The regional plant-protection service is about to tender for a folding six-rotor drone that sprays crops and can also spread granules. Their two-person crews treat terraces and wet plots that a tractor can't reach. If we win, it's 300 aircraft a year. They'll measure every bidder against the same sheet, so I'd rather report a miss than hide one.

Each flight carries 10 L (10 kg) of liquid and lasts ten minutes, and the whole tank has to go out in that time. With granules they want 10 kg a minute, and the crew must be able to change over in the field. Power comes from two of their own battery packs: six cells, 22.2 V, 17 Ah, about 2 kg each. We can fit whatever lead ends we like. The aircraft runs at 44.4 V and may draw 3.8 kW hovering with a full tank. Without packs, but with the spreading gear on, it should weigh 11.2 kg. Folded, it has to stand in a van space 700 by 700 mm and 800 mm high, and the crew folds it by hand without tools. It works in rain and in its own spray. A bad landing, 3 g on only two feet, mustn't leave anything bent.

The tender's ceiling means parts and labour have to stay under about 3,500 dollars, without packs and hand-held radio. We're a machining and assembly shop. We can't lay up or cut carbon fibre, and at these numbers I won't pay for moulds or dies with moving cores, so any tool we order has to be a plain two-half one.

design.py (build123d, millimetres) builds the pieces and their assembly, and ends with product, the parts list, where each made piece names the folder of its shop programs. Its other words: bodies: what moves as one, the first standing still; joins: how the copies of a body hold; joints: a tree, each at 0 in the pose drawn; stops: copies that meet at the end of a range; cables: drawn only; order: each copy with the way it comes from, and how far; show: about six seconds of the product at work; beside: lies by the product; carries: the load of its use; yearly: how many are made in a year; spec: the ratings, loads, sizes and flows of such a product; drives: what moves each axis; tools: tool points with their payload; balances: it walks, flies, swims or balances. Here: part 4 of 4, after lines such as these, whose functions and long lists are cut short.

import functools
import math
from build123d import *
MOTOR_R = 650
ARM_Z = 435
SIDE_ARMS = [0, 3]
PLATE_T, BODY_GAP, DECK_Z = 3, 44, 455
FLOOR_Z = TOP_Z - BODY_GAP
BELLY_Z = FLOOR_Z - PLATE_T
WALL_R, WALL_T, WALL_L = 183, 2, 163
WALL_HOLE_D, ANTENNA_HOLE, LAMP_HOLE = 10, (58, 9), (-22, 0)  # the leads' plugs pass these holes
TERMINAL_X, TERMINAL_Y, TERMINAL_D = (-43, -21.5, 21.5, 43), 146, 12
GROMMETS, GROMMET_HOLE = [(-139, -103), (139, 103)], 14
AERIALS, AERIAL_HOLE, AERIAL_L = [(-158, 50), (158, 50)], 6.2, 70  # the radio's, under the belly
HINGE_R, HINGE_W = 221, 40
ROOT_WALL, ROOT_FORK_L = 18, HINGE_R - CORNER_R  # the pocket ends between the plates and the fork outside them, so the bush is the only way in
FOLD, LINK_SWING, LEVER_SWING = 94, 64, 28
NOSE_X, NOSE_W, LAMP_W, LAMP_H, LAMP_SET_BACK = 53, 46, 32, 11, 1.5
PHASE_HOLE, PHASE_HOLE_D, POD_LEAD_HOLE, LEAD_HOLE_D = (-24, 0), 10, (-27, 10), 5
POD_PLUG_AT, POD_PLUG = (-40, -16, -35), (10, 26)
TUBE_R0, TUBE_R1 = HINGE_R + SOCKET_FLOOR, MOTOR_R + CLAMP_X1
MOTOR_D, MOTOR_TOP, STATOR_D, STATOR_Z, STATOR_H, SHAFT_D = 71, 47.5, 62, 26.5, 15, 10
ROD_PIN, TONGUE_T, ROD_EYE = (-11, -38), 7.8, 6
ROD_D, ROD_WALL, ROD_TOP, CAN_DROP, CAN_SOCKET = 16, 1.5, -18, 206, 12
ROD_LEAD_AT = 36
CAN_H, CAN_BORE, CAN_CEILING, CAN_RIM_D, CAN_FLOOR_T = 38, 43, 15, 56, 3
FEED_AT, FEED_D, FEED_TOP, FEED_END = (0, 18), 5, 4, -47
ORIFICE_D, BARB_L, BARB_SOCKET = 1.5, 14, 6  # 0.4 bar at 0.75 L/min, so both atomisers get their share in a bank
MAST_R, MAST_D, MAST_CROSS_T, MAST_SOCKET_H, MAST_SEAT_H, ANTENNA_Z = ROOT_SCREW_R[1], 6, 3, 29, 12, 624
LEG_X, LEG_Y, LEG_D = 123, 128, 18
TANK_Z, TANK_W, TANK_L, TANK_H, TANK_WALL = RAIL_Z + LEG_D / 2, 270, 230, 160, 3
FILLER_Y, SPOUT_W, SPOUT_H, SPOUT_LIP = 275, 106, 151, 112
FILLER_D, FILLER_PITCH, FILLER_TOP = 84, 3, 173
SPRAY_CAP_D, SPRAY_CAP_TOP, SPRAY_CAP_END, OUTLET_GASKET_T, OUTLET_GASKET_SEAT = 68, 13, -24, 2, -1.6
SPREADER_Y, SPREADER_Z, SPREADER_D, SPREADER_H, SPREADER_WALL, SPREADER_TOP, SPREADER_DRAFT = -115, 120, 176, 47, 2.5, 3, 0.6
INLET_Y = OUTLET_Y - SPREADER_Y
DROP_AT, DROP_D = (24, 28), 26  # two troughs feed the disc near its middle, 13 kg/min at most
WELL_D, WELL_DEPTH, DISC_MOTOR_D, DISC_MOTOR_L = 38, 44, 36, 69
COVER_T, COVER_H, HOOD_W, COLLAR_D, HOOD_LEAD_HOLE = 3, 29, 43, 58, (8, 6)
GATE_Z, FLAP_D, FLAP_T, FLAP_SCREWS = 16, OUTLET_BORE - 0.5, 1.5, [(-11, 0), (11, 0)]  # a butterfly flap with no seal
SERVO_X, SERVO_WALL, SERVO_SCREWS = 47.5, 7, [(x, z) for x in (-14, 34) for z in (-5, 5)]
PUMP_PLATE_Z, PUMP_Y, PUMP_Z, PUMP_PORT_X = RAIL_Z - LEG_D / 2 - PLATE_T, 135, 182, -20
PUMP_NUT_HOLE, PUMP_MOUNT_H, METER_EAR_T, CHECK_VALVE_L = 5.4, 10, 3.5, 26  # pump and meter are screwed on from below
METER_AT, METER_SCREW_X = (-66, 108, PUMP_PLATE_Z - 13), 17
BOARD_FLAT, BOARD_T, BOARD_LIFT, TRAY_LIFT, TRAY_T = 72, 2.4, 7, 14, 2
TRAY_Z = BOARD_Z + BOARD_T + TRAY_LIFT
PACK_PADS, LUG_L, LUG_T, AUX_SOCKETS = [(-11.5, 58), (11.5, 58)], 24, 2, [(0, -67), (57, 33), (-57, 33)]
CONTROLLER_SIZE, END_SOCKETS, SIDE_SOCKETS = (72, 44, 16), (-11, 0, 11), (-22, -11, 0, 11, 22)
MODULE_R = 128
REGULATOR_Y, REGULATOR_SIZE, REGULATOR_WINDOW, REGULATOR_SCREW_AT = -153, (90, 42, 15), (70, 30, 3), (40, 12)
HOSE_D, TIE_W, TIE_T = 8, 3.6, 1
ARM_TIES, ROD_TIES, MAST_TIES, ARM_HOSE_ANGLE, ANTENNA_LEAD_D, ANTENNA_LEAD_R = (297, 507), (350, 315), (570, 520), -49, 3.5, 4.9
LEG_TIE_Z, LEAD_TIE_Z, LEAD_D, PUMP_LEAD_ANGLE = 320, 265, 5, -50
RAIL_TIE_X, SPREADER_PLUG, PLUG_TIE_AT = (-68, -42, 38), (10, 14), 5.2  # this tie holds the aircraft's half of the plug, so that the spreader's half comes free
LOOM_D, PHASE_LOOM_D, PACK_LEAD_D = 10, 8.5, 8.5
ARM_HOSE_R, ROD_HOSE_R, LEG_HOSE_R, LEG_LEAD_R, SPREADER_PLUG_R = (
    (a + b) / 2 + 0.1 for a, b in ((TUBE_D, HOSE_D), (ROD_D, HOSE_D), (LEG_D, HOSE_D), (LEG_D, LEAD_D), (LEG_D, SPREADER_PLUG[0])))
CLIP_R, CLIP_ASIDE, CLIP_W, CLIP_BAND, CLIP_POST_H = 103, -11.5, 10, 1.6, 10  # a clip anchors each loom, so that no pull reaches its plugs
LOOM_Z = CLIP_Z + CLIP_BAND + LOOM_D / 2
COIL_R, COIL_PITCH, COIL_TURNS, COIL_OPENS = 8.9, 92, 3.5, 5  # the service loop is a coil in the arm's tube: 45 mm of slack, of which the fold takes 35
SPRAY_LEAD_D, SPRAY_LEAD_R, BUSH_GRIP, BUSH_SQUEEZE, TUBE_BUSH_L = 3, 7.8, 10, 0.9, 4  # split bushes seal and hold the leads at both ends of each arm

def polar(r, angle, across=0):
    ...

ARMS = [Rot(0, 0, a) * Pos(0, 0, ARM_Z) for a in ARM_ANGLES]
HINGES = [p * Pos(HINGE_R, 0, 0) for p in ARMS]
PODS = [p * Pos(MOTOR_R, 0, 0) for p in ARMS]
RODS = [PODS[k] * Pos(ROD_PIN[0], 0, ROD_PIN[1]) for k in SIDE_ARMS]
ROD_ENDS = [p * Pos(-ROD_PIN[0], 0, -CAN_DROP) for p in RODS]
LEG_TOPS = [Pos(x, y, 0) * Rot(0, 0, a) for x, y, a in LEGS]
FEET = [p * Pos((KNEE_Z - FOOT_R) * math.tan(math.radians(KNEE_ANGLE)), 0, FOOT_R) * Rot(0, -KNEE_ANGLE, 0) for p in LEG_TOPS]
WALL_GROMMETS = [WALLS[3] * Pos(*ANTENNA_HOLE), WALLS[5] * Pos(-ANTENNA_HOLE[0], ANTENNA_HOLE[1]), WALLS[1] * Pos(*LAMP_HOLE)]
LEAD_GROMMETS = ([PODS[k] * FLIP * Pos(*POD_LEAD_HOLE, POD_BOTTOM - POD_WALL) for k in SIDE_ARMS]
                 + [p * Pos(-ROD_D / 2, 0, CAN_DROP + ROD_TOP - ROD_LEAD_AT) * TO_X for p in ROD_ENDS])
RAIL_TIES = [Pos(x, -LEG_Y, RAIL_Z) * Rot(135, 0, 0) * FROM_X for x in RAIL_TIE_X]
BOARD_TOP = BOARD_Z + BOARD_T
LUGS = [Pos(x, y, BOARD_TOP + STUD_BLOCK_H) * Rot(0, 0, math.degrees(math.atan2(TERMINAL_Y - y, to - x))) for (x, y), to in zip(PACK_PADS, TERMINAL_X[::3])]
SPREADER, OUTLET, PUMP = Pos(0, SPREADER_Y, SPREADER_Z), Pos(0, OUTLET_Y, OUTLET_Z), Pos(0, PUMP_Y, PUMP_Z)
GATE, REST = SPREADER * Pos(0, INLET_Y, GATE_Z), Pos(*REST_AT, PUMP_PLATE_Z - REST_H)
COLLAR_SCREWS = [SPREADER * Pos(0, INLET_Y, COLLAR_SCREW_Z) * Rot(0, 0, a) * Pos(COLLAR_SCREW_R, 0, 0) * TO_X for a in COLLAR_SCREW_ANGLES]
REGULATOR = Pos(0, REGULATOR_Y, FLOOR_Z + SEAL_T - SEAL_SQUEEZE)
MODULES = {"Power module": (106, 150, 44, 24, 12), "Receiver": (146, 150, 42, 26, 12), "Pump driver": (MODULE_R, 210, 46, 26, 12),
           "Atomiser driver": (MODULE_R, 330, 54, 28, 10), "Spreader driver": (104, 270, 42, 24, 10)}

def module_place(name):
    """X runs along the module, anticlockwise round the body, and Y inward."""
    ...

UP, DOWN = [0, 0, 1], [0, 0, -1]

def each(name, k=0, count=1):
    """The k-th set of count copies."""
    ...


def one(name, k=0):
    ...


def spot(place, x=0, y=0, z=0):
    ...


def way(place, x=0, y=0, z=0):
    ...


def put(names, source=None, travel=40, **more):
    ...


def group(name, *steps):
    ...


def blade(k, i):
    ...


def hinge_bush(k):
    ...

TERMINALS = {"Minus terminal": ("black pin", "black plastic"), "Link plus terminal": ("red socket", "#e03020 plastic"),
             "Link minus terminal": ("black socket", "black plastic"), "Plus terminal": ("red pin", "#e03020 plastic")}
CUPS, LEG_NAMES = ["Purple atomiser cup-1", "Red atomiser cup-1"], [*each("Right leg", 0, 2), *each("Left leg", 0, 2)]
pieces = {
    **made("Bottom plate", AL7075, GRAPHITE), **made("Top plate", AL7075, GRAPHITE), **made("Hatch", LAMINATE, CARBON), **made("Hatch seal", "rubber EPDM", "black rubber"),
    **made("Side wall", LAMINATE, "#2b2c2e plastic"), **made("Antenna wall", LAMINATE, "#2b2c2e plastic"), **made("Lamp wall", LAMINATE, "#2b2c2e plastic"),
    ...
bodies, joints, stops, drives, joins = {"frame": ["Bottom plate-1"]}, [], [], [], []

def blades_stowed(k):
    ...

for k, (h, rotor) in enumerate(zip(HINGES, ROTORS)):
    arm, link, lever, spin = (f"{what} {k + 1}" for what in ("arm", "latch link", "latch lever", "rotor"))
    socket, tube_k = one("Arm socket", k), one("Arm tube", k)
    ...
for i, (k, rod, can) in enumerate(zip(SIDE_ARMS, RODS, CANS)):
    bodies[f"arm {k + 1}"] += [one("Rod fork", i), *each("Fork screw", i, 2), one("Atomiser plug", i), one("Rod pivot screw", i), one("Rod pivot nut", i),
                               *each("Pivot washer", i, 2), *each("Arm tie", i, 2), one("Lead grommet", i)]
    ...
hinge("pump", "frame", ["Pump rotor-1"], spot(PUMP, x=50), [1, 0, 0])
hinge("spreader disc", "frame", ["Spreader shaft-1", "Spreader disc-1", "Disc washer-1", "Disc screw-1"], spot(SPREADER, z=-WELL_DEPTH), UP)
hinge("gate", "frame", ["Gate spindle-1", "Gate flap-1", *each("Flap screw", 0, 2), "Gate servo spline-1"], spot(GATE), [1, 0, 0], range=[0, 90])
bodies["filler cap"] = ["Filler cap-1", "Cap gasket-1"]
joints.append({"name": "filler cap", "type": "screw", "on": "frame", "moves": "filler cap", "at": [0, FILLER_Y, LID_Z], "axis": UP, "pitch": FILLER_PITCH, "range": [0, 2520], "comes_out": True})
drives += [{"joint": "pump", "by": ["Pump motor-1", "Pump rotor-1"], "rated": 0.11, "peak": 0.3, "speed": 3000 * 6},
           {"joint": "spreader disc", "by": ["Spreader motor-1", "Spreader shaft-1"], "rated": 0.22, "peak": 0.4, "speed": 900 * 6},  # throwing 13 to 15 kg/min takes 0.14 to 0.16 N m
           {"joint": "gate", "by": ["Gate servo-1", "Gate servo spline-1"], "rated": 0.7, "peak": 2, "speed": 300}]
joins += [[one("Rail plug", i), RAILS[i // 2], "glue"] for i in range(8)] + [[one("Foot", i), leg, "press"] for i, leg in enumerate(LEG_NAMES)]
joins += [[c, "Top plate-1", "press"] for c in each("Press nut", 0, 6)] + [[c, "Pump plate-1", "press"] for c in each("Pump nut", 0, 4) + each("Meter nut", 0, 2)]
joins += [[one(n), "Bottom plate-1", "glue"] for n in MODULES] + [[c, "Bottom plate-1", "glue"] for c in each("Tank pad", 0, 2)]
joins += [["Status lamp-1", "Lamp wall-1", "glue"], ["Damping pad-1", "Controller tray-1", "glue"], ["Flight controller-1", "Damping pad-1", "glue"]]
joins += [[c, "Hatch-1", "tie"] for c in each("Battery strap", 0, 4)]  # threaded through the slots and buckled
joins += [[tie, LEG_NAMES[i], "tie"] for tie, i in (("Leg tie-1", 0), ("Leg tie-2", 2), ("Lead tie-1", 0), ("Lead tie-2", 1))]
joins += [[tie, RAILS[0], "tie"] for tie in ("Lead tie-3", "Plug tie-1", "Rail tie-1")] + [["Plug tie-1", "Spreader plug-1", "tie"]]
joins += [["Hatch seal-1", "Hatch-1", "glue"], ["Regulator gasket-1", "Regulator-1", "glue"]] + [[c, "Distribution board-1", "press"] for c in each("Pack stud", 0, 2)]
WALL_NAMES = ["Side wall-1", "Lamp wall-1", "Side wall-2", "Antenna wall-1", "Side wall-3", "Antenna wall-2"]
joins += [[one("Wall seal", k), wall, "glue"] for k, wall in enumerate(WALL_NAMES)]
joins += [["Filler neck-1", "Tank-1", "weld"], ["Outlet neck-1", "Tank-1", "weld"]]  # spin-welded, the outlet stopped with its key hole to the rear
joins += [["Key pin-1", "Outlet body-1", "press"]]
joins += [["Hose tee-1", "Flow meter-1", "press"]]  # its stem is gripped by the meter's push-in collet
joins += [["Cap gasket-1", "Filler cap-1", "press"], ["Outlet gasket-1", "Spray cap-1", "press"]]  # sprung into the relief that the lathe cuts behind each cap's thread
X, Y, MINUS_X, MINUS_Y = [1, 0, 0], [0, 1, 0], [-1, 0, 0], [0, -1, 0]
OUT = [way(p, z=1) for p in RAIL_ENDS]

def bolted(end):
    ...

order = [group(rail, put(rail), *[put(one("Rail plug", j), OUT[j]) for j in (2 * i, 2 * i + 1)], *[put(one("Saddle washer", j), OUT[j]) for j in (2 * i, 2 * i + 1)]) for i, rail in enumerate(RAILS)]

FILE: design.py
order += [put("@Cross rail-1"), put("@Long rail-1", Y), put("@Long rail-2", Y), *bolted(4), *bolted(6), put("@Cross rail-2", Y), *bolted(5), *bolted(7)]
for i, end in enumerate((3, 0, 2, 1)):
    order += [put(LEG_NAMES[i], OUT[end]), *bolted(end), put(one("Foot", i), way(FEET[i], z=-1))]
order += [
    group("pump plate", put("Pump plate-1"), put(each("Pump nut", 0, 4) + each("Meter nut", 0, 2), UP), put("Cap rest-1", DOWN), put(each("Rest screw", 0, 2), UP)),
    put("@pump plate", DOWN), put(each("Stay sleeve", 0, 2), UP), put(each("Tank stay", 0, 2), UP), put(each("Stay bolt", 0, 2), DOWN),
    put(["Pump motor-1", "Pump rotor-1", "Pump head-1", "Pump pressure switch-1"], DOWN), put(each("Pump screw", 0, 4), DOWN), put("Strainer-1", MINUS_Y), put("Check valve-1", Y),
    put("Flow meter-1", DOWN), put(each("Meter screw", 0, 2), DOWN), put("Hose tee-1", MINUS_Y),
    group("tank", put("Tank-1"), put("Filler neck-1", UP), put("Outlet neck-1", DOWN)), put("@tank", UP, 260),
    group("body", put("Bottom plate-1"), put(each("Clip post", 0, 6), DOWN), put(each("Hinge root", 0, 6), UP), put(each("Body spacer", 0, 6), UP), put(each("Belly screw", 0, 42), DOWN),
          put(each("Leg socket", 0, 4), DOWN), put(each("Leg socket screw", 0, 12), UP), put(each("Grommet", 0, 2), UP), put(each("Radio aerial", 0, 2), DOWN), put(each("Aerial nut", 0, 2), UP),
          put(each("Stack screw", 0, 4), DOWN), put(each("Board spacer", 0, 4), UP), group("board", put("Distribution board-1"), put(each("Pack stud", 0, 2), UP)),
          put("@board", UP), put(each("Tray spacer", 0, 4), UP), put("Controller tray-1", UP), put(each("Stack nut", 0, 4), UP),
          put("Damping pad-1", UP), put("Flight controller-1", UP), put([one(n) for n in MODULES], UP, 60), put(each("Tank pad", 0, 2), DOWN),
          group("regulator", put("Regulator-1"), put("Regulator gasket-1", DOWN)), put("@regulator", UP, 60), put(each("Regulator screw", 0, 4), DOWN)),
    put("@body", UP), *[put(one("Leg key screw", i), way(p, x=1)) for i, p in enumerate(LEG_TOPS)], *[put(each(n, 0, 2), UP, 60) for n in ("Stay lock washer", "Stay screw")],
    put(WALL_NAMES, UP, 60), put(each("Wall seal", 0, 6), in_place="poured"), put("Status lamp-1", Y),
    group("deck", put("Top plate-1"), put(each("Press nut", 0, 6), DOWN), put([one(n) for n in TERMINALS], UP), put(each("Terminal nut", 0, 4), DOWN)),
    put("@deck", UP), put(each("Deck screw", 0, 38), UP), *[put(each(n, 0, 2), UP) for n in ("Pack lug", "Lug washer", "Lug nut")]]
for i in range(2):
    order += [group(f"mast {i + 1}", put(one("Mast cross", i)), put(one("Mast socket", i), UP), put(one("Mast socket screw", i), DOWN)), put(f"@mast {i + 1}", UP), put(each("Mast screw", i, 2), UP),
              *[put(one(n, i), UP) for n in ("Mast rod", "Antenna seat", "Antenna")]]
for k, h in enumerate(HINGES):
    out, back, left, right, n = way(h, x=1), way(h, x=-1), way(h, y=1), way(h, y=-1), k + 1
    order += [
        group(f"pod top {n}", put(one("Pod top", k)), put([one("Motor base", k), one("Motor stator", k), *each("Motor bearing", k, 2), one("Motor bell", k)], UP), put(each("Motor screw", k, 4), DOWN)),
        group(f"tube {n}", put(one("Arm tube", k)), put(one("Tube bush", k), out)),
        group(f"arm {n}", put(one("Pod bottom", k)), put(one("Speed controller", k), UP), put(one("Pod lamp", k), UP), put(f"@tube {n}", UP), put(f"@pod top {n}", UP),
              put(one("Pod key screw", k), UP), put(each("Pod clamp screw", k, 4), UP), put(each("Nose screw", k, 2), DOWN), put(one("Arm socket", k), back, 60),
              put(one("Socket key screw", 2 * k), right), put(one("Socket key screw", 2 * k + 1), left), put(each("Socket screw", k, 2), right)),
        put(hinge_bush(k), out), put(f"@arm {n}", out), put(one("Hinge pin", 2 * k), left, 45), put(one("Hinge clip", 2 * k), back, 10),
        group(f"latch {n}", put(one("Latch link", k)), put(each("Latch wave washer", k, 2), right), put(one("Latch lever", k), DOWN), put(one("Lever pin", k), left), put(one("Lever clip", k), back, 10)),
        put(f"@latch {n}", UP), put(one("Hinge pin", 2 * k + 1), left, 45), put(one("Hinge clip", 2 * k + 1), back, 10), put(each("Stop screw", k, 2), out, 12)]
order += [put(each("Loom clip", 0, 6), UP, 60), put(each("Clip screw", 0, 6), UP, 60),
          group("hatch", put("Hatch-1"), put(each("Battery strap", 0, 4), in_place="threaded"), put("Hatch seal-1", DOWN)), put("@hatch", UP), put(each("Hatch screw", 0, 6), UP)]
for i, rod in enumerate(RODS):
    left, right, n = way(rod, y=1), way(rod, y=-1), i + 1
    order += [
        group(f"spinner {n}", put(one("Atomiser floor", i)), put([one("Atomiser motor", i), one("Atomiser shaft", i)], UP), put(each("Atomiser motor screw", i, 2), DOWN)),
        group(f"rod {n}", put(one("Atomiser can", i)), put(one("Feed tube", i), UP, 60), put(one("Metering barb", i), UP), put(one("Spray rod", i), UP), put(one("Rod knuckle", i), UP), put(f"@spinner {n}", DOWN),
              put(each("Can screw", i, 3), DOWN), put(CUPS[i], DOWN), put(one("Cup nut", i), DOWN), put(one("Rod washer", 2 * i), right), put(one("Rod washer", 2 * i + 1), left)),
        put(one("Rod fork", i), DOWN), put(each("Fork screw", i, 2), DOWN), put(f"@rod {n}", DOWN), put(one("Atomiser plug", i), DOWN),
        put(one("Pivot washer", 2 * i), right), put(one("Rod pivot screw", i), right), put(one("Pivot washer", 2 * i + 1), left), put(one("Rod pivot nut", i), left)]
order += [put(one("Lead grommet", i), way(p, z=1 if i < 2 else -1), 8) for i, p in enumerate(LEAD_GROMMETS)]
order += [put(one("Wall grommet", i), way(p, z=-1), 8) for i, p in enumerate(WALL_GROMMETS)] + [put("Spreader plug-1", MINUS_Y)]
order += [put(each(f"{name} tie", 0, count), in_place="tied") for name, count in (("Arm", 4), ("Rod", 4), ("Leg", 2), ("Lead", 3), ("Mast", 4), ("Plug", 1), ("Rail", 1))]
order += [
    group("spray cap", put("Spray cap-1"), put("Outlet gasket-1", UP), put("Hose fitting-1", DOWN)), put("@spray cap", DOWN),
    group("throat", put("Outlet body-1"), put("Key pin-1", UP), put("Union nut-1", DOWN, 60)),
    group("spreader", put("Spreader housing-1"), put(["Spreader motor-1", "Spreader shaft-1"], UP, 70), put(each("Spreader motor screw", 0, 2), DOWN), put("Spreader cover-1", UP),
          put(each("Cover screw", 0, 4), UP), put("@throat", UP), *[put(one("Outlet screw", i), way(p, z=1)) for i, p in enumerate(COLLAR_SCREWS)],
          put("Gate spindle-1", X, 80), put("Gate flap-1", UP, 50), put(each("Flap screw", 0, 2), UP, 50), put(["Gate servo-1", "Gate servo spline-1"], X, 25), put(each("Servo screw", 0, 4), X),
          *[put(one(n), DOWN) for n in ("Spreader disc", "Disc washer", "Disc screw")], put("Spreader guard-1", DOWN, 90), put(each("Guard screw", 0, 2), MINUS_X, 15), put(each("Guard screw", 1, 2), X, 15)),
    put("@spreader", DOWN, 20),
    group("cap", put("Filler cap-1"), put("Cap gasket-1", DOWN)), put("@cap", UP)]
for k in range(6):
    order += [group(f"bushed {blade(k, i)}", put(blade(k, i)), put(one("Blade bush", 2 * k + i), UP)) for i in range(2)]
    order += [group(f"propeller {k + 1}", put(one("Propeller hub", k)), put(each("Blade pin", k, 2), UP), put(each("Blade washer", k, 2), UP), *[put(f"@bushed {blade(k, i)}", UP) for i in range(2)],
                    put(each("Blade shim", k, 2), UP), put(each("Blade friction washer", k, 2), UP), put(one("Hub cap", k), UP), put(each("Hub cap screw", k, 2), UP)),
              put(f"@propeller {k + 1}", UP), put(each("Hub screw", k, 4), UP)]
KIT = [*each("Blade holder", 0, 6), *each("Rod strap", 0, 2)]
order.append(put(KIT, UP))


def cable(d, finish, *legs):
    """legs: (body, place, points); a point is (x, y, z), or with its heading (x, y, z, dx, dy, dz)."""
    points = [(body, spot(place, *p[:3]), way(place, *p[3:]) if p[3:] else None) for body, place, run in legs for p in run]
    through = []
    for i, (body, at, heading) in enumerate(points):
        here, before, after = (Vector(points[j][1]) for j in (i, max(i - 1, 0), min(i + 1, len(points) - 1)))
        heading = Vector(heading) if heading else sum((v.normalized() for v in (here - before, after - here) if v.length), Vector())
        through.append([body, at, [round(v, 4) for v in heading.normalized()]])
    return {"d": d, "finish": finish, "through": through}


# Rails and leads
# 44.4 V, 85 A in loaded hover, 200 A at 1.8 times the weight, 314 A for seconds at full throttle: two 6-cell 17 Ah packs, in series through the deck terminals and a 16 mm2 braid,
#   then 6 AWG to lugs on the distribution board's studs. Unplugging the packs isolates the aircraft; the radio disarms the motors, and there is no stop button.
#   Each pack has one pin and one socket, and the two linked terminals are both sockets, so no pack can bridge them; the colours' housings differ, so none can be reversed.
#   Whichever lead is plugged last charges the capacitors through 5.6 ohm: 9 A at most, for about 60 ms.
#   The packs are the operator's and aren't drawn; the rotors' rail has no fuse, lest it blow in the air.
#   Each rotor motor, 14 A in hover and 52 A at the peak: its 80 A speed controller in the pod, by a sleeved loom of 3 x 14 AWG; that by a sleeved loom (2 x 12 AWG and signal)
#   from a keyed XT60 socket, whose plug passes the hinge root's bore. It also feeds the pod's lamp. Adhesive-lined sleeve makes the loom round and tight at its clip and bushes.
# 5 V, 5 A: the power module, from an XT30 socket and a 3 A fuse of its own, which feed nothing else. Flight controller, and from its sockets receiver, antennas, status lamp,
#   flow meter and the drivers' signals. The regulator's 5 V is the controller's second supply, so that either may fail.
# 12 V, 25 A: the regulator, from another XT30 socket behind a 15 A fuse (9 A at full load), with a fused outlet and a lead for each driver.
#   Pump motor 4 A, 11 at the peak: pump driver. Atomiser motors 3.5 A each, 6 at the peak: atomiser driver, through the side arms and a plug under each pod.
#   Or, in their place, spreader motor 2.7 A, 5 at the peak, its speed signal, and gate servo 2 A: spreader driver, down the front left leg to a plug on the rail.
# Liquid, with the spray cap on the tank: cap, strainer, pump, check valve, flow meter, tee, then by each side arm and rod through a metering barb and a feed tube into the cup.
# The atomisers' leads are threaded before their pins are latched into the plugs, and meet their motors at bullets inside the cans.
WORLD, LEAD, RED, HOSE = Pos(0, 0, 0), "black rubber", "#c8281e plastic", "#dfe6d0 plastic"
CONTROLLER_Z = TRAY_Z + TRAY_T + 2 + CONTROLLER_SIZE[2] / 2
(hose_y, hose_z), (lead_x, lead_y) = polar(ARM_HOSE_R, ARM_HOSE_ANGLE), polar(LEG_LEAD_R, PUMP_LEAD_ANGLE)
BUSH_ENDS, TUBE_BUSH_ENDS = [HINGE_R - ROOT_WALL + x for x in (-4, BUSH_GRIP)], [TUBE_R1 - TUBE_BUSH_L, TUBE_R1 + 2]
POWER, RECEIVER, PUMP_DRIVER, ATOMISER_DRIVER, SPREADER_DRIVER = map(module_place, MODULES)


def end_socket(side, k):
    return ("frame", WORLD, [(side * (CONTROLLER_SIZE[0] / 2 + out), END_SOCKETS[k], CONTROLLER_Z, -side, 0, 0) for out in (4, -5)])


def side_socket(side, k):
    return ("frame", WORLD, [(SIDE_SOCKETS[k], side * (CONTROLLER_SIZE[1] / 2 + out), CONTROLLER_Z, 0, -side, 0) for out in (4, -5)])


def coil(phase, first_r):
    """Points at each quarter turn of a service loop about the arm's axis; it opens from first_r over the first of them."""
    points = []
    for quarter in range(round(4 * COIL_TURNS) + 1):
        opened, angle = math.pi * min(quarter / COIL_OPENS, 1), phase + 90 * quarter
        r, outward = COIL_R - (COIL_R - first_r) * (1 + math.cos(opened)) / 2, (COIL_R - first_r) * math.sin(opened) / COIL_OPENS
        points.append((TUBE_R0 + COIL_PITCH * quarter / 4, *polar(r, angle), COIL_PITCH / math.tau, *polar(outward, angle, r)))
    return points


cables = []
for k, (place, pod) in enumerate(zip(ARMS, PODS)):
    arm = f"arm {k + 1}"
    cables += [
        cable(LOOM_D, LEAD, ("frame", place, [(BOARD_FLAT - 4, 0, BOARD_TOP + 5 - ARM_Z, 1, 0, 0), *[(CLIP_R + s * CLIP_W / 2, 0, LOOM_Z - ARM_Z, 1, 0, 0) for s in (-1, 1)],
                                             *[(x, 0, 0, 1, 0, 0) for x in BUSH_ENDS]]),
              (arm, place, [*coil(0, 0), *[(x, 0, 1 - SPRAY_LEAD_R, 1, 0, 0) for x in TUBE_BUSH_ENDS], (MOTOR_R - 23, 0, -10, 1, 0, 0)])),
        cable(PHASE_LOOM_D, LEAD, (arm, pod, [(-20, 0, -6.5, 0, 0, 1), (*PHASE_HOLE, 17, 0, 0, 1), (*PHASE_HOLE, STATOR_Z - 1.3, 0, 0, 1)])),
        cable(2, RED, (arm, pod, [(23, 0, -10, 1, 0, 0), (NOSE_X - LAMP_SET_BACK - 8, 0, -5, 1, 0, 0)]))]
for i, (k, can) in enumerate(zip(SIDE_ARMS, ROD_ENDS)):
    s, arm, rod, (plug_x, plug_y, plug_z) = 1 - 2 * i, f"arm {k + 1}", f"spray rod {i + 1}", POD_PLUG_AT
    start = [[(116, -49, FLOOR_Z + 10, 0, 0.3, 1), (132, -18, 432)], [(99, -72, FLOOR_Z + 10, -0.3, 0, 1), (40, -92, 447), (-60, -80, 447), (-125, 2, 440)]][i]
    cables += [
        cable(SPRAY_LEAD_D, LEAD, ("frame", WORLD, start), ("frame", ARMS[k], [(160, -SPRAY_LEAD_R, 4, 1, 0, 0), *[(x, -SPRAY_LEAD_R, 0, 1, 0, 0) for x in (BUSH_ENDS[0], HINGE_R - 2)]]),
              (arm, ARMS[k], [(TUBE_R0, -SPRAY_LEAD_R, 0, 1, 0, 0), *coil(180, SPRAY_LEAD_R)[1:], *[(x, 0, SPRAY_LEAD_R, 1, 0, 0) for x in TUBE_BUSH_ENDS]]),
              (arm, PODS[k], [(POD_LEAD_HOLE[0], -POD_LEAD_HOLE[1], -17, 0, 0, -1), (POD_LEAD_HOLE[0], -POD_LEAD_HOLE[1], -23, 0, 0, -1),
                              *[(plug_x - along, plug_y, plug_z, -1, 0, 0) for along in (0, POD_PLUG[1] / 2)]])),
        cable(SPRAY_LEAD_D, LEAD, (arm, PODS[k], [*[(plug_x - along, plug_y, plug_z, -1, 0, 0) for along in (POD_PLUG[1] / 2, POD_PLUG[1])], (-78, plug_y, -48, 0, 0, -1)]),
              (rod, can, [(-52, -9, CAN_DROP + ROD_TOP - ROD_LEAD_AT + 16), (-7, 0, CAN_DROP + ROD_TOP - ROD_LEAD_AT, 1, 0, -0.1), (4, 0, CAN_DROP + ROD_TOP - ROD_LEAD_AT - 12, 0, 0, -1), (0, 0, 22 - CAN_H, 0, 0, -1)])),
        cable(HOSE_D, HOSE, ("frame", WORLD, [(METER_AT[0] + 18 * s, METER_AT[1] - 36, METER_AT[2], s, 0, 0), (108 * s, METER_AT[1] - 36, METER_AT[2], s, 0, 0), (143 * s, 105, 222), (142 * s, 124, LEAD_TIE_Z),
                                              ((LEG_X + LEG_HOSE_R) * s, LEG_Y, LEG_TIE_Z, 0, 0, 1), (143 * s, 122, 358), (165 * s, 92, 385), (200 * s, 34, 392)]),
              (arm, WORLD, [(268 * s, 18, ARM_Z - 20), *[(r * s, hose_y, ARM_Z + hose_z, s, 0, 0) for r in ARM_TIES], (600 * s, 29, ARM_Z - 36)]),
              (rod, WORLD, [*[(MOTOR_R * s, ROD_HOSE_R, z, 0, 0, -1) for z in ROD_TIES], (622 * s, 16, 262, 0, 0, -1), (MOTOR_R * s, FEED_AT[1], ARM_Z + ROD_PIN[1] - CAN_DROP + FEED_TOP + BARB_L, 0, 0, -1)])),
        cable(ANTENNA_LEAD_D, LEAD, ("frame", WORLD, [(MAST_R * s + 4, -22, ANTENNA_Z, 0, 0, -1), (MAST_R * s, -6.5, 596), *[(MAST_R * s, -ANTENNA_LEAD_R, z, 0, 0, -1) for z in MAST_TIES], (200 * s, -20, 486),
                                           (220 * s, -44, 462), (210 * s, -52, 442)]),
              ("frame", WALL_GROMMETS[1 - i], [(0, 0, -3, 0, 0, 1), (0, 0, 6, 0, 0, 1)]), ("frame", WORLD, [(140 * s, -32, 444), (80 * s, -16, 446)]), end_socket(s, 0))]
cables += [
    cable(PACK_LEAD_D, finish, ("frame", WORLD, [(x, TERMINAL_Y, DECK_Z - 14, 0, 0, -1)]), ("frame", lug, [(64, 0, -7.5, -1, 0, 0.08), (LUG_L, 0, 4, -1, 0, 0)]))
    for x, lug, finish in zip(TERMINAL_X[::3], LUGS, (LEAD, RED))]
cables += [
    cable(3, RED, ("frame", WORLD, [(TERMINAL_X[1], TERMINAL_Y, DECK_Z - 14, 0, 0, -1), (0, TERMINAL_Y, DECK_Z - 35.5, 1, 0, 0), (TERMINAL_X[2], TERMINAL_Y, DECK_Z - 14, 0, 0, 1)])),
    cable(4, RED, ("frame", WORLD, [(*AUX_SOCKETS[1], BOARD_TOP, 0, 0, 1), (74, 26, 437), (90, -8, 434), (72, -74, 435), (42, -128, 444)]), ("frame", REGULATOR, [(30, 0, REGULATOR_SIZE[2], 0, 0, -1)])),
    cable(3, RED, ("frame", WORLD, [(*AUX_SOCKETS[2], BOARD_TOP, 0, 0, 1), (-72, 42, 438)]), ("frame", POWER, [(0, 0, 12, 0, 0, -1)])),
    cable(4, RED, ("frame", REGULATOR, [(36, REGULATOR_SIZE[1] / 2, 4, 0.5, 1, 0)]), ("frame", ATOMISER_DRIVER, [(-27, 0, 5, 1, 0, 0)])),
    cable(4, RED, ("frame", REGULATOR, [(4, REGULATOR_SIZE[1] / 2, 4, 0, 1, 0)]), ("frame", SPREADER_DRIVER, [(4, -12, 5, 0, 1, 0)])),
    cable(4, RED, ("frame", REGULATOR, [(-36, REGULATOR_SIZE[1] / 2, 4, -0.5, 1, 0)]), ("frame", PUMP_DRIVER, [(23, 0, 5, -1, 0, 0)])),
    cable(3, LEAD, ("frame", REGULATOR, [(-24, REGULATOR_SIZE[1] / 2, 10, 0, 1, 0.5)]), ("frame", WORLD, [(-20, -80, 436)]), side_socket(-1, 1)),
    cable(3, LEAD, ("frame", POWER, [(14, 12, 8, 0, 1, 0)]), ("frame", WORLD, [(-66, 10, 438)]), end_socket(-1, 1)),
    cable(3, LEAD, ("frame", RECEIVER, [(8, 6, 12, 0, 0.5, 1)]), ("frame", WORLD, [(-92, 38, 438)]), end_socket(-1, 2)),
    cable(2, LEAD, ("frame", RECEIVER, [(21, 4, 8, 1, 0, 0.5), (30, -6, 19)]), ("frame", WORLD, [(*AERIALS[0], BELLY_Z + 9, 0, 0, -1)])),
    cable(2, LEAD, ("frame", RECEIVER, [(-21, 4, 4, -1, 0, 0)]), ("frame", WORLD, [*[(*polar(150, a), 410.5) for a in (120, 100, 80, 60)], (134, 80, 414), (151, 57, 427), (*AERIALS[1], BELLY_Z + 9, 0, 0, -1)])),
    cable(4, LEAD, ("frame", WORLD, [(*AUX_SOCKETS[0], BOARD_TOP, 0, 0, 1), (0, -50, 441)]), side_socket(-1, 2)),
    cable(3, LEAD, ("frame", WORLD, [(-12, WALL_R + 7.5, 430, -1, 0, 0), (LAMP_HOLE[0], WALL_R - 1.5, 430, 0, -1, 0), (LAMP_HOLE[0], WALL_R - 6, 430, 0, -1, 0), (-4, 150, 444)]), side_socket(1, 2)),

    cable(LEAD_D, LEAD, ("frame", WORLD, [(*polar(MODULE_R - 13, 210), 414, *polar(-1, 210), 0), (-84, -10, 440), (-70, 70, 446), (20, 92, 442), (115, 96, 440),
                                          *[(GROMMETS[1][0] - 1.5, GROMMETS[1][1], z, 0, 0, -1) for z in (412, 380)],
                                          (137, 113, LEG_TIE_Z), (LEG_X + lead_x, LEG_Y + lead_y, LEAD_TIE_Z, 0, 0, -1), (128, 108, 218), (108, 88, 188), (88, PUMP_Y - 25, PUMP_Z, 0, 1, 0)])),
    cable(2, LEAD, ("frame", WORLD, [(METER_AT[0] + 12, METER_AT[1], METER_AT[2], 1, 0, 0), (-30, 92, 209), (100, 90, 211), (138, 94, 240), *[(GROMMETS[1][0] + 2.5, GROMMETS[1][1], z, 0, 0, 1) for z in (380, 412)],
                                     (110, 80, 442), (20, 44, 446)]), side_socket(1, 3)),
    cable(LEAD_D, LEAD, ("frame", WORLD, [(*polar(MODULES["Spreader driver"][0], 270, -8), FLOOR_Z + 10, 0, 0, 1), (-40, -112, 444), (-112, -104, 440), (*GROMMETS[0], 412, 0, 0, -1), (*GROMMETS[0], 380, 0, 0, -1),
                                          (-LEG_X - LEG_LEAD_R, -LEG_Y, LEAD_TIE_Z, 0, 0, -1), (-131, -141, 230), (-104, -142, 213, 1, 0, 0)]),
          ("frame", RAIL_TIES[0], [(LEG_LEAD_R, 0, 0, 0, 0, -1)]), ("frame", RAIL_TIES[1], [(SPREADER_PLUG_R, 0, z - 4, 0, 0, -1) for z in (SPREADER_PLUG[1], SPREADER_PLUG[1] / 2)])),
    cable(LEAD_D, LEAD, ("frame", RAIL_TIES[1], [(SPREADER_PLUG_R, 0, z, 0, 0, -1) for z in (SPREADER_PLUG[1] / 2 - 4, -4)]),
          ("frame", WORLD, [(0, -140, 213, 1, 0, 0), (22, -128, 192)]), ("frame", SPREADER, [(*HOOD_LEAD_HOLE, z, 0, 0, -1) for z in (COVER_H + 6, DISC_MOTOR_L - WELL_DEPTH)])),
    cable(2.5, LEAD, ("frame", SPREADER, [(*HOOD_LEAD_HOLE, COVER_H + 18, 0, 0, -1), (24, 11, COVER_H + 4), (56, 24, GATE_Z + 2), (SERVO_X + 20, INLET_Y - 10, GATE_Z, 0, 1, 0)])),
    cable(HOSE_D, HOSE, ("frame", REST, [(0, 0, SPRAY_CAP_END - 16, 0, 0, -1)]), ("frame", WORLD, [(32, 30, 112, -0.6, -0.8, 0), (2, 0, 142, -0.3, -0.2, 1), (PUMP_PORT_X, PUMP_Y - 96, PUMP_Z, 0, 1, 0)])),
    cable(HOSE_D, HOSE, ("frame", WORLD, [(PUMP_PORT_X, PUMP_Y + 32 + CHECK_VALVE_L, PUMP_Z, 0, 1, 0), (-43, PUMP_Y + 84, 192.5), (METER_AT[0], PUMP_Y + 58, METER_AT[2], 0, -1, 0), (METER_AT[0], METER_AT[1] + 26, METER_AT[2], 0, -1, 0)]))]
cables += [cable(2, LEAD, ("frame", driver, [(9, 12, 6, 0, 1, 0), (9, 54, 33)]), side_socket(-1, k)) for driver, k in ((PUMP_DRIVER, 0), (ATOMISER_DRIVER, 4))]
cables += [cable(2, LEAD, ("frame", SPREADER_DRIVER, [(11, 6, 10, 0, 0, 1), (11, 30, 33)]), side_socket(-1, 3))]


def every(name, value, count=6):
    return {f"{name} {k + 1}": value for k in range(count)}


product = {
    "name": "Folding 10 L agricultural spraying hexacopter drone",
    "yearly": 300,
    "pieces": pieces, "bodies": bodies, "joins": joins, "joints": joints, "stops": stops, "drives": drives, "order": order, "cables": cables,
    "balances": True, "beside": KIT,
    "tools": [{"on": "Tank-1", "at": [0, 0, TANK_Z + TANK_WALL], "payload_kg": 10}],
    "carries": [{"on": ["Tank-1"], "newtons": 100}, {"on": ["Hatch-1"], "newtons": 40}],
    "spec": {"grams": 11200, "volts": 44.4, "watts": 3800, "run_hours": 0.17, "use": "vehicle, outdoor, wet",
             "loads": [{"on": "Pod top-1", "newtons": 70, "way": UP}],
             # Granules are poured in with the blades stowed and the aircraft tipped forward on its front feet and pods: 11.7 L go in
             "flows": [{"of": "water", "bar": 0.1, "in": spot(REST, z=-8), "out": spot(REST, z=SPRAY_CAP_END - 12), "bore": 4},
                       {"of": "granules", "bar": 0, "in": [0, FILLER_Y, TANK_Z + FILLER_TOP - 5], "out": spot(SPREADER, *DROP_AT, 3 - SPREADER_H), "open": {"gate": 90}, "shut": {"gate": 0}, "bore": 16}]},
    "show": [
        {"move": {**every("rotor", 1440), "gate": 90, "spreader disc": 1440}, "seconds": 2, "steady": True},
        {"move": {**every("rotor", 2880), "gate": 0, **every("atomiser", 2160, 2), "pump": 1440}, "seconds": 2, "steady": True},
        {"move": {**every("spray rod", 90, 2), **every("latch lever", LEVER_SWING)}, "seconds": 0.8},
        {"move": every("latch link", LINK_SWING), "seconds": 0.5},
        {"move": {name: angle for k in range(6) for name, angle in blades_stowed(k).items()}, "seconds": 0.8},
        {"move": every("arm", 55), "seconds": 1.2}],
}
